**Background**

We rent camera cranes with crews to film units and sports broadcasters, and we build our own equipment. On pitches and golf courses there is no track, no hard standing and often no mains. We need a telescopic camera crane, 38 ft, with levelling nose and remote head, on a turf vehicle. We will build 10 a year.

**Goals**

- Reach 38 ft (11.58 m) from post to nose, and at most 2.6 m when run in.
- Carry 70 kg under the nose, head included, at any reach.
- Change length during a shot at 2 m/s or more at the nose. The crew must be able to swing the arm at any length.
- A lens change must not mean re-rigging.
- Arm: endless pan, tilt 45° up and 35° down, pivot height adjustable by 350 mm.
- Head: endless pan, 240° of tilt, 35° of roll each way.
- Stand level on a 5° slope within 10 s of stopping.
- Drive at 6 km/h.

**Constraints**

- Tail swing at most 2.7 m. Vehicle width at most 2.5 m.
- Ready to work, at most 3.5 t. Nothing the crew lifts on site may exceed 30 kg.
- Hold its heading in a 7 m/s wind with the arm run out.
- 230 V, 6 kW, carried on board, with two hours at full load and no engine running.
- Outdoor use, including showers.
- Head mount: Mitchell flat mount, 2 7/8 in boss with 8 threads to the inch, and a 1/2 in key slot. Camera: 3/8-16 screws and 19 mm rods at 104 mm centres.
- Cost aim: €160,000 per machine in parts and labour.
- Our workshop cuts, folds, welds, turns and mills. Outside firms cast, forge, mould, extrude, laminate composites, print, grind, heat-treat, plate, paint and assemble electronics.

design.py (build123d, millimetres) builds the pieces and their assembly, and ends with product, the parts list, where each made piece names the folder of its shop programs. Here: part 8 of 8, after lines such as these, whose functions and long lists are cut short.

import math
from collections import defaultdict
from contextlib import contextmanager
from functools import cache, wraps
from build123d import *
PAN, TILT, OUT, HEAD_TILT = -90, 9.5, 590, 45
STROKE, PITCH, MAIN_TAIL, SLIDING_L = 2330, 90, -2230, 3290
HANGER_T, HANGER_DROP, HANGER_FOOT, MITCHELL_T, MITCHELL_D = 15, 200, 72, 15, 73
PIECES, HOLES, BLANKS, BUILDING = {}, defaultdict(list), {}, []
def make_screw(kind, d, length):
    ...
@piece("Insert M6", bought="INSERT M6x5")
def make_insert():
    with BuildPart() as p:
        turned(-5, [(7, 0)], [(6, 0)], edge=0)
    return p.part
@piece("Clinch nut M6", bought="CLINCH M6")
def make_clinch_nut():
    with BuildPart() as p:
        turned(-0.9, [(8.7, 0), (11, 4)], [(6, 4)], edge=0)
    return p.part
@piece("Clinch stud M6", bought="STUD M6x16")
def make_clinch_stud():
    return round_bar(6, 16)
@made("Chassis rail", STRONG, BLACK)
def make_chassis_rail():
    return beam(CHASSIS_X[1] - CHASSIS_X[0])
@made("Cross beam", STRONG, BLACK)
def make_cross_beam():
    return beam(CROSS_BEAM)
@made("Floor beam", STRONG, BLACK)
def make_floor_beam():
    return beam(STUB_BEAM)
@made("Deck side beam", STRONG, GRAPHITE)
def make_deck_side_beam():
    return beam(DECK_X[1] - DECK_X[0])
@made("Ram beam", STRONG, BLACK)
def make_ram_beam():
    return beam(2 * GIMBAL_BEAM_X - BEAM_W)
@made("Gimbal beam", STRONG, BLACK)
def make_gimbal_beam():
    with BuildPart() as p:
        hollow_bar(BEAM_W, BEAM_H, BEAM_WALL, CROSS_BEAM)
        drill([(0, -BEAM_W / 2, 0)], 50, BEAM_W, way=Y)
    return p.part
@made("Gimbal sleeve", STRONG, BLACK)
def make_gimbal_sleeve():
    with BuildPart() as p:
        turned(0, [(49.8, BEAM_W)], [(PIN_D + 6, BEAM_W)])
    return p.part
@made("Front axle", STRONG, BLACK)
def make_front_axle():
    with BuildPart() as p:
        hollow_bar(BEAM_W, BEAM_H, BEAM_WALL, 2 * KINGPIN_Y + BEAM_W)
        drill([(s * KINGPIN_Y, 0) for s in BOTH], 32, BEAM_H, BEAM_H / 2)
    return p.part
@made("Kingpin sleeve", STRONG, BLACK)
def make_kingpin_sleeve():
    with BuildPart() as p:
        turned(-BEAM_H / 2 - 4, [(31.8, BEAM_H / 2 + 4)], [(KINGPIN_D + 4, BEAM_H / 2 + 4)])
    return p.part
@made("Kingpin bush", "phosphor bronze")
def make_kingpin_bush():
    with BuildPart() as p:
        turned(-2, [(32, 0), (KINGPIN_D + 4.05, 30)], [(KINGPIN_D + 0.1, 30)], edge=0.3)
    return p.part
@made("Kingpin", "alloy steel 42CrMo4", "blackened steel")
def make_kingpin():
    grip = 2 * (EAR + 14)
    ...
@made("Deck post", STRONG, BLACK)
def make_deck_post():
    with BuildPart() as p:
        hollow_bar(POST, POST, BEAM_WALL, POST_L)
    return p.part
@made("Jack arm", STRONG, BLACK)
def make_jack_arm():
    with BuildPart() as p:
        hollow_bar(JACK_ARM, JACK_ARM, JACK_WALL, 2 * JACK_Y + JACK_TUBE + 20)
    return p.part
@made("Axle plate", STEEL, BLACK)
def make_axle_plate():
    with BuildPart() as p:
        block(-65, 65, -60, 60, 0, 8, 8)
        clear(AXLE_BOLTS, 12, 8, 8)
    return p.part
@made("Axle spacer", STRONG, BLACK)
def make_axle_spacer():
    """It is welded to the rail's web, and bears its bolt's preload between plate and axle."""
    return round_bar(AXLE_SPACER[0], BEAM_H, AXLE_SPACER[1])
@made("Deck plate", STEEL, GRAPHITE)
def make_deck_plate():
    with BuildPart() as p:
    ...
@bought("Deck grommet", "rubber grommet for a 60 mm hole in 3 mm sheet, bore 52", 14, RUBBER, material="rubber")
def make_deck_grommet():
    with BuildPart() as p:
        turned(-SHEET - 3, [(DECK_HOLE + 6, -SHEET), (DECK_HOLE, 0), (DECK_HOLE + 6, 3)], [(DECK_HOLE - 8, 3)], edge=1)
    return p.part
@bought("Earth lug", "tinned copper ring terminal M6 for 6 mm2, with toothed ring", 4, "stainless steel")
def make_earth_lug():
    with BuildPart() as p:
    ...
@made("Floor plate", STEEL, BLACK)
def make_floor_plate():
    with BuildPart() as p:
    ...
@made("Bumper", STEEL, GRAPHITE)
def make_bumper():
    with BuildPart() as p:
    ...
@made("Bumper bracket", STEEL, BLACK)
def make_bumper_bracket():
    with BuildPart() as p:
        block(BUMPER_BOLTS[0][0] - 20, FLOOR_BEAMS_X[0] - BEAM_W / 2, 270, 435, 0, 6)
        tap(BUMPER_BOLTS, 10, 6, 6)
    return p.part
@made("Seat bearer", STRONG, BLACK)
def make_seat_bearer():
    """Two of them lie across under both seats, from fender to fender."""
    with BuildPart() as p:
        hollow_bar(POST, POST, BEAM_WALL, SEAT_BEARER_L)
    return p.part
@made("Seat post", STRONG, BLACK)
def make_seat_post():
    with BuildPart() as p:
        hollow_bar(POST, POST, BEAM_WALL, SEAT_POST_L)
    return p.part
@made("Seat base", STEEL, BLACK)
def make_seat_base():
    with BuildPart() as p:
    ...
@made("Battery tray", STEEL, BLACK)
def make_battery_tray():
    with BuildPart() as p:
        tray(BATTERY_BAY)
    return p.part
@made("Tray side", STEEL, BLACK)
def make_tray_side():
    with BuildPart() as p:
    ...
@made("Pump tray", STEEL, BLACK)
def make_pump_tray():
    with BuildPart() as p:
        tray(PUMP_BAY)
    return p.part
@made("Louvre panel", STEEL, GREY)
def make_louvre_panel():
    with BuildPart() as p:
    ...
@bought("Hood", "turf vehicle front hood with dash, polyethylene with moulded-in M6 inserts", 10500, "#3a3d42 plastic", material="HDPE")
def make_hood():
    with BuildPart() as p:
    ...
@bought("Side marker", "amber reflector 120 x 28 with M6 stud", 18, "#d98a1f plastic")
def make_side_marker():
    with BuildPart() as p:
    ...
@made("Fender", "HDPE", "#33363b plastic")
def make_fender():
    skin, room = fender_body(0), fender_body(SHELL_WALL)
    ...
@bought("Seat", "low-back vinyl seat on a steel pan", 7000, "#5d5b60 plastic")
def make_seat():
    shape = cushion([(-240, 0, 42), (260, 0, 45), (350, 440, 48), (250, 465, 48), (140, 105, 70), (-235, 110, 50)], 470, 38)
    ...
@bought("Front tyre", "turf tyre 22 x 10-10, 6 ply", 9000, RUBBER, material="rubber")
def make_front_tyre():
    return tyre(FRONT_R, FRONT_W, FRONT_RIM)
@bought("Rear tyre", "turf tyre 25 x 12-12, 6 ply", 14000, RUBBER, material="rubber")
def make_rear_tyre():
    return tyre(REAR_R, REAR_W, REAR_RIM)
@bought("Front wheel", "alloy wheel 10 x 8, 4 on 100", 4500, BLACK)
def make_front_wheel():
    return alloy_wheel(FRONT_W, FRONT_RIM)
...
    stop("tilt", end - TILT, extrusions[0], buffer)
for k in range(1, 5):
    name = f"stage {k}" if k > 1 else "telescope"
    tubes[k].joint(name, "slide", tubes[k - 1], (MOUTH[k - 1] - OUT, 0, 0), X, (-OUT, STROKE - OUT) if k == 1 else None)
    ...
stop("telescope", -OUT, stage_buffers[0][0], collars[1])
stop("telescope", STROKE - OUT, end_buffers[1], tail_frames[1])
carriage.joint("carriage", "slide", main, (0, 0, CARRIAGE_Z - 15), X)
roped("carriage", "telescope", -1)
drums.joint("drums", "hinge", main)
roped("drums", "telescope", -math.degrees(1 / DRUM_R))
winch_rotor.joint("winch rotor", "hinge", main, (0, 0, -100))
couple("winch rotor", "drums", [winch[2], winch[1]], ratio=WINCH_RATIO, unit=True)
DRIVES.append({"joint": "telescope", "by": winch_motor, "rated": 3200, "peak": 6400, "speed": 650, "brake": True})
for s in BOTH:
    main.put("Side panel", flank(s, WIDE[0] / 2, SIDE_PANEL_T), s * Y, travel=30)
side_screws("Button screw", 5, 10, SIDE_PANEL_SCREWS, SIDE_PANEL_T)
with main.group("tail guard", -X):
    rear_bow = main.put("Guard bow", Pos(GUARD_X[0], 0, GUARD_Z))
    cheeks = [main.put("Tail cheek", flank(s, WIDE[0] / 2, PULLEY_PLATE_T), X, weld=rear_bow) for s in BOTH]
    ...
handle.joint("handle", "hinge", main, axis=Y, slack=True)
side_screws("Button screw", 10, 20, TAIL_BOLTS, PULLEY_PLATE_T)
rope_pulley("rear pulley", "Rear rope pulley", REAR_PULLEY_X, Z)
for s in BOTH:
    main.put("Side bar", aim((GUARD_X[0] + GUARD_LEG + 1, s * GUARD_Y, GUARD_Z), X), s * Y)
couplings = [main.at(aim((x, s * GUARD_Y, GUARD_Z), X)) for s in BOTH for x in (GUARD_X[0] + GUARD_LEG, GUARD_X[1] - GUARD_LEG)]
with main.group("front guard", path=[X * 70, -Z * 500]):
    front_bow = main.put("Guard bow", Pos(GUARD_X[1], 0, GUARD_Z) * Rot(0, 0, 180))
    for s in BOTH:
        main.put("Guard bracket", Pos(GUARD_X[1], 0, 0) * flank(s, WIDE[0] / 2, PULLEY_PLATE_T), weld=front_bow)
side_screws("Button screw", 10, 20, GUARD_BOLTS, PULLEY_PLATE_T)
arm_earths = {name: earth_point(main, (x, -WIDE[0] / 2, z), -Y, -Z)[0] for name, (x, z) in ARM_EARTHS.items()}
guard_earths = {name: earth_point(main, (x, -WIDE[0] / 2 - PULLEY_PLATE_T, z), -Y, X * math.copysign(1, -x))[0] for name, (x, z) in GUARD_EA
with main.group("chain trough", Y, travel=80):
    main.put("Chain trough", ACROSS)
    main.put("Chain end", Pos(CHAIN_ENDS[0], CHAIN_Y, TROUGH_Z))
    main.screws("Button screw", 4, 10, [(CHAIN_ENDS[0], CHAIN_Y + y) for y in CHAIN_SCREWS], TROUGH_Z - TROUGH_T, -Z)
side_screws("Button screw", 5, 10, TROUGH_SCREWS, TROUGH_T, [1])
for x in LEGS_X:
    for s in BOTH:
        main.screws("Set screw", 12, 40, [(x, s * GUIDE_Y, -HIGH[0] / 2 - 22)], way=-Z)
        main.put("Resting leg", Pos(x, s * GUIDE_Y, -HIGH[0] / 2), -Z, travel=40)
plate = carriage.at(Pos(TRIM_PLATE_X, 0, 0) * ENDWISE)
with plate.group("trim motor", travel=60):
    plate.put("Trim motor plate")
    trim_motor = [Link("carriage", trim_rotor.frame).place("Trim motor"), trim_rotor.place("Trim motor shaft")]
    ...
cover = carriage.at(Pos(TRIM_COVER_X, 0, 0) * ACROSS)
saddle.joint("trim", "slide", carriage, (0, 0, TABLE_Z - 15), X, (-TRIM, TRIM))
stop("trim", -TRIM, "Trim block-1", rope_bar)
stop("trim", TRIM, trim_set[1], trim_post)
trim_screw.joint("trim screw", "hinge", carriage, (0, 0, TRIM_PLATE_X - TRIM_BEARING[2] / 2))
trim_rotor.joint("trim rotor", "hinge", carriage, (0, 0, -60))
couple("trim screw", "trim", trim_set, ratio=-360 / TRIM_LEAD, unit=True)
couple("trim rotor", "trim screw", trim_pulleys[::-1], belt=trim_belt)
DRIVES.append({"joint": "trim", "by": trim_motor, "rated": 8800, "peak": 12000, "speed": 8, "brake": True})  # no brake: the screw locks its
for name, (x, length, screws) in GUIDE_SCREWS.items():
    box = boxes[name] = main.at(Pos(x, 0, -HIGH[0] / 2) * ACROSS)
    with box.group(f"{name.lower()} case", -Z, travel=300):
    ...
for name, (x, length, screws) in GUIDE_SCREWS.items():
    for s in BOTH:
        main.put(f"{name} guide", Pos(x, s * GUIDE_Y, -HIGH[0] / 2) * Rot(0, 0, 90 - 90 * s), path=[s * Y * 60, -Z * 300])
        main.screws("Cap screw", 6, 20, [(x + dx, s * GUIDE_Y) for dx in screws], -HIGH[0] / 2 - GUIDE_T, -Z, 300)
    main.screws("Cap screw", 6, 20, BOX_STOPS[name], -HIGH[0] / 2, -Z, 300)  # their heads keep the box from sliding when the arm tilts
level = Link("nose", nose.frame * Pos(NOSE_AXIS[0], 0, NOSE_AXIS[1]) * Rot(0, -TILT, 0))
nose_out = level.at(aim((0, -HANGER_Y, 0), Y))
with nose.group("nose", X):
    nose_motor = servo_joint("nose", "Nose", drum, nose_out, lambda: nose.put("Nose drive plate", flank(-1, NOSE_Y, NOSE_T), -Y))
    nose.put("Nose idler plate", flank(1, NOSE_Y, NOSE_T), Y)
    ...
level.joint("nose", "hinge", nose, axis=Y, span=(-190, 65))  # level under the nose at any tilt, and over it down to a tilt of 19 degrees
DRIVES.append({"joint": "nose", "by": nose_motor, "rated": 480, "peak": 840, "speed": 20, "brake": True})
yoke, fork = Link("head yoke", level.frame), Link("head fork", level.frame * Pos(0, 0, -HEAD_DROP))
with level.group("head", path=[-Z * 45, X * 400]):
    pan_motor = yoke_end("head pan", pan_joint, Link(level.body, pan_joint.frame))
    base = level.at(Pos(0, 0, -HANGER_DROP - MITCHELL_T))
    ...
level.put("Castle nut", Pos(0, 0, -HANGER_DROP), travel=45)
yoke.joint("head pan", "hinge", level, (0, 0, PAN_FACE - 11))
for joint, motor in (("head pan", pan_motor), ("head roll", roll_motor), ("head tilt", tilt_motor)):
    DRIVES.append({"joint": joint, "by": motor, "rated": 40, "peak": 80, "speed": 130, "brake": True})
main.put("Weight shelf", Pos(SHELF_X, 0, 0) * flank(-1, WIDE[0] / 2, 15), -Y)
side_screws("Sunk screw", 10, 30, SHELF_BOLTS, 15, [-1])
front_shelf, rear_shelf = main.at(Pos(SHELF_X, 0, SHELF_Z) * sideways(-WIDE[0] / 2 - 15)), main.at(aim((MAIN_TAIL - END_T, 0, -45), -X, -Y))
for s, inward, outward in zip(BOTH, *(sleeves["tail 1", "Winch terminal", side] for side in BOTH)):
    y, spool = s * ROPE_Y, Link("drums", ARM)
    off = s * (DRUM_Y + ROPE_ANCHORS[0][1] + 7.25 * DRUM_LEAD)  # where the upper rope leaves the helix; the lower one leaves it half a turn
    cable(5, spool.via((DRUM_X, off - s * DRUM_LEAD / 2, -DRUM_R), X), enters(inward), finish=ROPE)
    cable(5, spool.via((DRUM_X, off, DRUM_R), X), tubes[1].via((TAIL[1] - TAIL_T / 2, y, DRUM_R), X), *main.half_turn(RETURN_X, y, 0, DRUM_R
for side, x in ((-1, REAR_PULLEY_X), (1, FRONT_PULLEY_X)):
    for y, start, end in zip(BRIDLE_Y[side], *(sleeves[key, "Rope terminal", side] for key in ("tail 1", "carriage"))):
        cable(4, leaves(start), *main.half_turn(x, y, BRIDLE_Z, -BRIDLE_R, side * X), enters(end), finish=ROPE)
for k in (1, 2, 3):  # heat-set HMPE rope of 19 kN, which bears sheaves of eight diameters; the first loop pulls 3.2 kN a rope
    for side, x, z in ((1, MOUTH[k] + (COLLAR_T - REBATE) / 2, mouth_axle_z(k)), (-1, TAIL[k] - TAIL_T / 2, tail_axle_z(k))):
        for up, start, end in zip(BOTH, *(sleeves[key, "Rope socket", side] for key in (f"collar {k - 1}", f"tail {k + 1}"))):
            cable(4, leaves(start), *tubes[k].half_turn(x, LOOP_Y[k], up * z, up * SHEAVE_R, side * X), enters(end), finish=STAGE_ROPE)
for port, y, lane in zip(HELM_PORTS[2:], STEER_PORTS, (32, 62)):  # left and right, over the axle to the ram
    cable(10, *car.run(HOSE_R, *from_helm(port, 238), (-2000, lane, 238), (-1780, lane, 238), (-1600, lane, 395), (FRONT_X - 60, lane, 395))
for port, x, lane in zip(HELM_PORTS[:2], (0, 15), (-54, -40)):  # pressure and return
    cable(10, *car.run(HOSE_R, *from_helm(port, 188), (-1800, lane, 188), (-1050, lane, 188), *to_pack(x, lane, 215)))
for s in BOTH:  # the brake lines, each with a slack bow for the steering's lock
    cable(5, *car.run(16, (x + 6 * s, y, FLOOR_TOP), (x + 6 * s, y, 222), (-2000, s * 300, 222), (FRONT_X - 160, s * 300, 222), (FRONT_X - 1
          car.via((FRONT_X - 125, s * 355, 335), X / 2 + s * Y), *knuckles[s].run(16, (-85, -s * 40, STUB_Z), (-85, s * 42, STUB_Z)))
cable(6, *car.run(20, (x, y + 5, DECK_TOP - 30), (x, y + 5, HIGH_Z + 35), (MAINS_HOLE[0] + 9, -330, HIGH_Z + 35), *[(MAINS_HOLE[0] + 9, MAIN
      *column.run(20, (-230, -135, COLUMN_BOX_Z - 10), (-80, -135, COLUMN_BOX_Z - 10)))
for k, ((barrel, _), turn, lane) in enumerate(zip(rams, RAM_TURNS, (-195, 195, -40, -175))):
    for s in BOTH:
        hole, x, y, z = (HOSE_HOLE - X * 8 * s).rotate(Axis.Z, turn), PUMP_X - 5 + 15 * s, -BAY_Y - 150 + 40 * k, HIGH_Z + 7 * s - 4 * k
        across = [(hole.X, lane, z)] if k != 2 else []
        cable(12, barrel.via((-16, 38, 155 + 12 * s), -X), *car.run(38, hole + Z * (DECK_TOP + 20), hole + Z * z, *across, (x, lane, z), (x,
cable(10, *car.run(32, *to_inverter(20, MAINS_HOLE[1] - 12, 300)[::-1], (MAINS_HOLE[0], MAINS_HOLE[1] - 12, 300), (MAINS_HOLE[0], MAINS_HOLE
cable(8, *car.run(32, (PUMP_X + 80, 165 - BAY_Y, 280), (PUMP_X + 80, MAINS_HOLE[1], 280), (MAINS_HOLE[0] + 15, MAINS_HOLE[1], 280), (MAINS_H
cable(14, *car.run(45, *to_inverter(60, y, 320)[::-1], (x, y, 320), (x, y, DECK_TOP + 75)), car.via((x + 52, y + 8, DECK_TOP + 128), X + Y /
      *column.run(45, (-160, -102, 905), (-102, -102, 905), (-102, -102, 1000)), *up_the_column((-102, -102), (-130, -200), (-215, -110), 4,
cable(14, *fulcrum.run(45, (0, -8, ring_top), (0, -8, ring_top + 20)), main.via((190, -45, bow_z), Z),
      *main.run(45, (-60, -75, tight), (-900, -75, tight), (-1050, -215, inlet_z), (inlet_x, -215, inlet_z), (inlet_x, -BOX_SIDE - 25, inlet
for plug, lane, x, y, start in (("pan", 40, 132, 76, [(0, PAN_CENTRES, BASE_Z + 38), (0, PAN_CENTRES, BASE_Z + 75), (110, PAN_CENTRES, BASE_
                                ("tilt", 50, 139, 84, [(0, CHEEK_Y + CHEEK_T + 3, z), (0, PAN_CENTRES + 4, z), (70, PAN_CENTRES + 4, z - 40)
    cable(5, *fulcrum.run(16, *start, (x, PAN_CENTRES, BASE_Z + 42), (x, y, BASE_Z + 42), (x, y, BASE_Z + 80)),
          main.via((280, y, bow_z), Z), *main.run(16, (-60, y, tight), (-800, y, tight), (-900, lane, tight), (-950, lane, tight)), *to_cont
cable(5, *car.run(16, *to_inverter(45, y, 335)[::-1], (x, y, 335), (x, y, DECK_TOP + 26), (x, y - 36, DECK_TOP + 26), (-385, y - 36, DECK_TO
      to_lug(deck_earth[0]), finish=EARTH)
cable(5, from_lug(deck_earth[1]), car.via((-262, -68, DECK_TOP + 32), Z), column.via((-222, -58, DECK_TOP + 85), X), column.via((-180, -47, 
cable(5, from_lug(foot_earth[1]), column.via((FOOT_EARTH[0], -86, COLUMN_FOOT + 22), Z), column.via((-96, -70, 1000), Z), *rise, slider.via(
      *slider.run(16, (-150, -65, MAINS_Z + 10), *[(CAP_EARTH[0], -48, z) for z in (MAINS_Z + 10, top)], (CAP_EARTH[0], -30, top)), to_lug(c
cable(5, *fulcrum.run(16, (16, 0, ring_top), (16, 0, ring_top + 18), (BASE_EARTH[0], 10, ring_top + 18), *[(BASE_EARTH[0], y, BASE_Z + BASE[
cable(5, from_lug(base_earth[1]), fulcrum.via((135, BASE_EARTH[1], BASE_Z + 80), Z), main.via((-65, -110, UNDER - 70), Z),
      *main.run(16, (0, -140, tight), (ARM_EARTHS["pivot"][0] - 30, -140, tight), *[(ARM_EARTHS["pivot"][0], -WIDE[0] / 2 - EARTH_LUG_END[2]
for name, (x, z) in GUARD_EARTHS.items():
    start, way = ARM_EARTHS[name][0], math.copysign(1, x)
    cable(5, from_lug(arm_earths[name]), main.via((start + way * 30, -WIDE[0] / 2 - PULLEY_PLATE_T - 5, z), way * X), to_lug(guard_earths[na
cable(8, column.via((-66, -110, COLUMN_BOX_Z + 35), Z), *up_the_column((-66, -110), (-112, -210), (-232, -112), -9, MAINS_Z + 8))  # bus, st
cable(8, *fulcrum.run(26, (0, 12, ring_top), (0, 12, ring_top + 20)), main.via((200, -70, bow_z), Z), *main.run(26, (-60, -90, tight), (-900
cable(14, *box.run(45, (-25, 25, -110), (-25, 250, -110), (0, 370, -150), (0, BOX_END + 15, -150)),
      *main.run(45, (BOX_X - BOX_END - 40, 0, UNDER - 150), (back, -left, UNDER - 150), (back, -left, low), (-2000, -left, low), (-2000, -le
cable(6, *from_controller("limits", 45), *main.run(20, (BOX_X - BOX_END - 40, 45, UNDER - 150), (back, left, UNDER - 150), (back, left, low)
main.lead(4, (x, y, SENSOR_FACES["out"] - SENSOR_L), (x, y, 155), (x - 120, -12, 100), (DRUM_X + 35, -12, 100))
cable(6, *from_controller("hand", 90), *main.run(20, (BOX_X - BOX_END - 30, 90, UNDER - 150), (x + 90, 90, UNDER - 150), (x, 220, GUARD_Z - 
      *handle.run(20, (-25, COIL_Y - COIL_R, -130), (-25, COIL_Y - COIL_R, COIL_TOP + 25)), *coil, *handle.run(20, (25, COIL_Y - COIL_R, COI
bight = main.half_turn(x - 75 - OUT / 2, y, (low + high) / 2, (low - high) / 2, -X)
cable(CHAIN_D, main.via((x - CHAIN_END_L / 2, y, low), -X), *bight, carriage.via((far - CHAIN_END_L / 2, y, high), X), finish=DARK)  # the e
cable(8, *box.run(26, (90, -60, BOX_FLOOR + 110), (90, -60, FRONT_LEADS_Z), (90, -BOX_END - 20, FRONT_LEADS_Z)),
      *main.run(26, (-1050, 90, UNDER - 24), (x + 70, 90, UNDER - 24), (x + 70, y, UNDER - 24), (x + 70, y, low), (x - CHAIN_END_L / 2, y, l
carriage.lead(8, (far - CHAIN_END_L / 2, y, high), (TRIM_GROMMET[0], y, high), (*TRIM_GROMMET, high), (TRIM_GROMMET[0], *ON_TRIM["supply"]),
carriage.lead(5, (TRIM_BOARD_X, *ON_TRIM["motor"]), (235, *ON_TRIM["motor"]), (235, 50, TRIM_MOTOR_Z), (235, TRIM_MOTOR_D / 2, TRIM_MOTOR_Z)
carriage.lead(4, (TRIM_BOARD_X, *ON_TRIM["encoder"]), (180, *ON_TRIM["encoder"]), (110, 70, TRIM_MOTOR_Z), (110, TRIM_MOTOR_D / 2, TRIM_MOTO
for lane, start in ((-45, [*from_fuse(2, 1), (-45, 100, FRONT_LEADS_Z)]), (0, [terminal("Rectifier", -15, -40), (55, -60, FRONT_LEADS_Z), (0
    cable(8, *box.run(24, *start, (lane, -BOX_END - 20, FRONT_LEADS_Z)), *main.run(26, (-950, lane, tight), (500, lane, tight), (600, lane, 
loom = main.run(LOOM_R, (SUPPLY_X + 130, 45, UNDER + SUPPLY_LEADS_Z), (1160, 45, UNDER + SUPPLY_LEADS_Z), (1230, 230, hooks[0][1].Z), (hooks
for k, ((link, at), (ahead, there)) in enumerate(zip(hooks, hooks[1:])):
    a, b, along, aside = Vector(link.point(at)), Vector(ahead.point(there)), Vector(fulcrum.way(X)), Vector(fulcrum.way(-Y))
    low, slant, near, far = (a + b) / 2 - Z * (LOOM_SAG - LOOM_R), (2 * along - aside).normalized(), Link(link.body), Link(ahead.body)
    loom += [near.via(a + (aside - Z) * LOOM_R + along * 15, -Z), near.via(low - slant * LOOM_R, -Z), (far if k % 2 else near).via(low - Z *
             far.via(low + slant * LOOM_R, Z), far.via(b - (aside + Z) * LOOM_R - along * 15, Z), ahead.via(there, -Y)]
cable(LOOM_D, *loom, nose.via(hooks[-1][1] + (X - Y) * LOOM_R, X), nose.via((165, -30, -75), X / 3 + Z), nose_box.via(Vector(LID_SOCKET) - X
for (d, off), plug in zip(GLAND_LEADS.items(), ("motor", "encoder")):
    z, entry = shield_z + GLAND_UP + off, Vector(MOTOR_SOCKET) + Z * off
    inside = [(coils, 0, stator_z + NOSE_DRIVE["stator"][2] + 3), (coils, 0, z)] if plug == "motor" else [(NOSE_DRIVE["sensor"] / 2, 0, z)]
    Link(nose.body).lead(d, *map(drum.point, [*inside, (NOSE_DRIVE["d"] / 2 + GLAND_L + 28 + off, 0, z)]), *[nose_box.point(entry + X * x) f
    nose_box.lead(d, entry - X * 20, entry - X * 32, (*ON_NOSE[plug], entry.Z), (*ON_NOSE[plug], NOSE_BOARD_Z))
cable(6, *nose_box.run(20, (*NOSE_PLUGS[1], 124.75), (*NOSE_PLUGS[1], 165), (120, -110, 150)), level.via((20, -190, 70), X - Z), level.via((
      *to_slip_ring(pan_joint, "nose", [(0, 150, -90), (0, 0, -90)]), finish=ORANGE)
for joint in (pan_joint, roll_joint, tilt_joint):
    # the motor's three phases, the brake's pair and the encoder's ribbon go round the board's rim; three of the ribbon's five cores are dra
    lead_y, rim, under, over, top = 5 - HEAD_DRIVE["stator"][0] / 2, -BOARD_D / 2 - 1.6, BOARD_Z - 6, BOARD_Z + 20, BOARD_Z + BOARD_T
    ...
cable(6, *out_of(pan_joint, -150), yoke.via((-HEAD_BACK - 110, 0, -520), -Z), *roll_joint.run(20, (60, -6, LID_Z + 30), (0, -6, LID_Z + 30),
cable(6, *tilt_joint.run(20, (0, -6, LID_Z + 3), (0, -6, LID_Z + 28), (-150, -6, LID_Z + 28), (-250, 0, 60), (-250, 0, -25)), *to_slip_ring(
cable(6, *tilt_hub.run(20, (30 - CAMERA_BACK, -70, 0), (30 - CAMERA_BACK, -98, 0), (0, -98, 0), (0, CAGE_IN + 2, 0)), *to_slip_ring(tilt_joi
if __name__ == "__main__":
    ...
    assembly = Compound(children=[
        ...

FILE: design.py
        *[place * make_cage_side() for place in PLACES["Cage side"]],  # Cage side
        *[place * make_camera_platform() for place in PLACES["Camera platform"]],  # Camera platform
        *[place * make_screw("Button screw", 6, 25) for place in PLACES["Button screw M6x25"]],  # Button screw M6x25
        *[place * make_cage_top() for place in PLACES["Cage top"]],  # Cage top
        *[place * make_washer_m8() for place in PLACES["Washer M8"]],  # Washer M8
        *[place * make_cage_post() for place in PLACES["Cage post"]],  # Cage post
        *[place * make_bridge_plate() for place in PLACES["Bridge plate"]],  # Bridge plate
        *[place * make_camera() for place in PLACES["Camera"]],  # Camera
        *[place * make_snorkel_lens() for place in PLACES["Snorkel lens"]],  # Snorkel lens
        *[place * make_lens_rod() for place in PLACES["Lens rod"]],  # Lens rod
        *[place * make_lens_support() for place in PLACES["Lens support"]],  # Lens support
        *[place * make_screw("Cap screw", 10, 90) for place in PLACES["Cap screw M10x90"]],  # Cap screw M10x90
        *[place * make_rod_block() for place in PLACES["Rod block"]],  # Rod block
        *[place * make_top_rod() for place in PLACES["Top rod"]],  # Top rod
        *[place * make_video_link() for place in PLACES["Video link"]],  # Video link
        *[place * make_focus_unit() for place in PLACES["Focus unit"]],  # Focus unit
        *[place * make_range_finder() for place in PLACES["Range finder"]],  # Range finder
        *[place * make_castle_nut() for place in PLACES["Castle nut"]],  # Castle nut
        *[place * make_screw("Stud", 16, 410) for place in PLACES["Stud M16x410"]],  # Stud M16x410
        *[place * make_counterweight() for place in PLACES["Counterweight"]],  # Counterweight
        *[place * make_star_knob() for place in PLACES["Star knob"]],  # Star knob
        *[place * make_weight_shelf() for place in PLACES["Weight shelf"]],  # Weight shelf
        *[place * make_screw("Stud", 16, 90) for place in PLACES["Stud M16x90"]],  # Stud M16x90
        *[place * make_fixed_weight() for place in PLACES["Fixed weight"]],  # Fixed weight
        *[place * make_screw("Stud", 16, 180) for place in PLACES["Stud M16x180"]],  # Stud M16x180
        *[place * make_tail_weight() for place in PLACES["Tail weight"]],  # Tail weight
    ])

    product = {
        "name": "Telescopic camera crane, 38 ft, on a turf vehicle",
        "yearly": 10,

        "pieces": {name: PIECES[name] for name in PLACES},
        "bodies": BODIES,
        "joins": JOINS,
        "joints": JOINTS,
        "stops": STOPS,
        "loops": LOOPS,
        "couples": COUPLES,
        "drives": DRIVES,
        "tools": [{"on": "Mitchell plate-1", "at": level.point(0, 0, -HANGER_DROP - MITCHELL_T), "payload_kg": 70}],
        # 48 V 200 A from the two batteries, which the generator charges through the inverter: monitors, lamps, pedals and lever; behind its drive contactor the transaxle (Ø22), hydraulic pack (Ø14) and column box.
        # 48 V 40 A in the column box: lift motor (25 A) and its absolute encoder, levelling valves, inclinometer.
        # 230 V 26 A from the inverter's RCD, through the pan slip ring to the inlet and the 32 A main breaker. Each box has an earth stud, and bonds of 6 mm2 join deck, column, slider, fulcrum, main tube and both guards to the same earth.
        #   Ahead of the contactor, 4 A fuse: control supply. Behind it: transformer (13 A rated, 26 A peak) and, 7 A fuse, head supply (3 A).
        # 24 V from the control supply, 2 A fuse: safety board (stop and start buttons, both contactor coils, fans, end zone monitor) and controller board (pan, tilt and winch encoders, inclinometer, limit sensors, display, hand control, RS-485).
        # 90 V from the rectifier, 60 A fuse: servo amplifier, winch motor (30 A rated, 60 A peak), its encoder and brake.
        #   Each limit sensor stays switched through its whole end zone. The controller creeps until it has homed on a zone's edge, and ramps down in either zone;
        #   the safety board reads the same sensors and the winch's encoder, and opens the stop loop if it doesn't.
        # 28 V from the rectifier, 25 A fuse: through the energy chain the trim's driver board, motor (11 A) and encoder; through the loom the nose's driver board, motor (10 A, 18 A peak), brake and encoder.
        #   The rectifier's shunt regulator takes what the nose gives back as it lowers its load, and keeps this rail under 32 V.
        # 30 V 20 A from the head supply, through the loom and three slip rings: the head's driver boards, motors (5 A each), brakes and encoders, gyro unit, camera and its accessories.
        # Bus and HD-SDI run through the slip rings and the loom to the column box and the desk socket.
        # The stop buttons on the box, the hand control and the seat base lie in one loop. Each drops both contactors, and with them every drive of arm, head, column and vehicle; the brakes close without power.
        # Cables are tied to the frame every 300 mm and behind each grommet; the ties are left off
        "cables": CABLES,
        "order": STEPS[0],
        "spec": {"grams": 2550000, "volts": 230, "watts": 6000},
        "show": [
            {"move": {"tilt": -25, "nose": 25, "head tilt": -HEAD_TILT, "lift": 250}, "seconds": 1.5},
            {"move": {"telescope": STROKE - OUT, "pan": 25, "head pan": -70, "head roll": 20}, "seconds": 2},
            {"move": {"tilt": -10, "nose": 10, "pan": -20, "head pan": 110, "head roll": -20, "head tilt": -20, "level across": 1.5, "trim": 30}, "seconds": 1.5},
            {"move": {"telescope": 0, "tilt": 0, "nose": 0, "pan": 0, "lift": 0, "head pan": 0, "head roll": 0, "head tilt": 0, "level across": 0, "trim": 0}, "seconds": 1.5},
        ],
    }
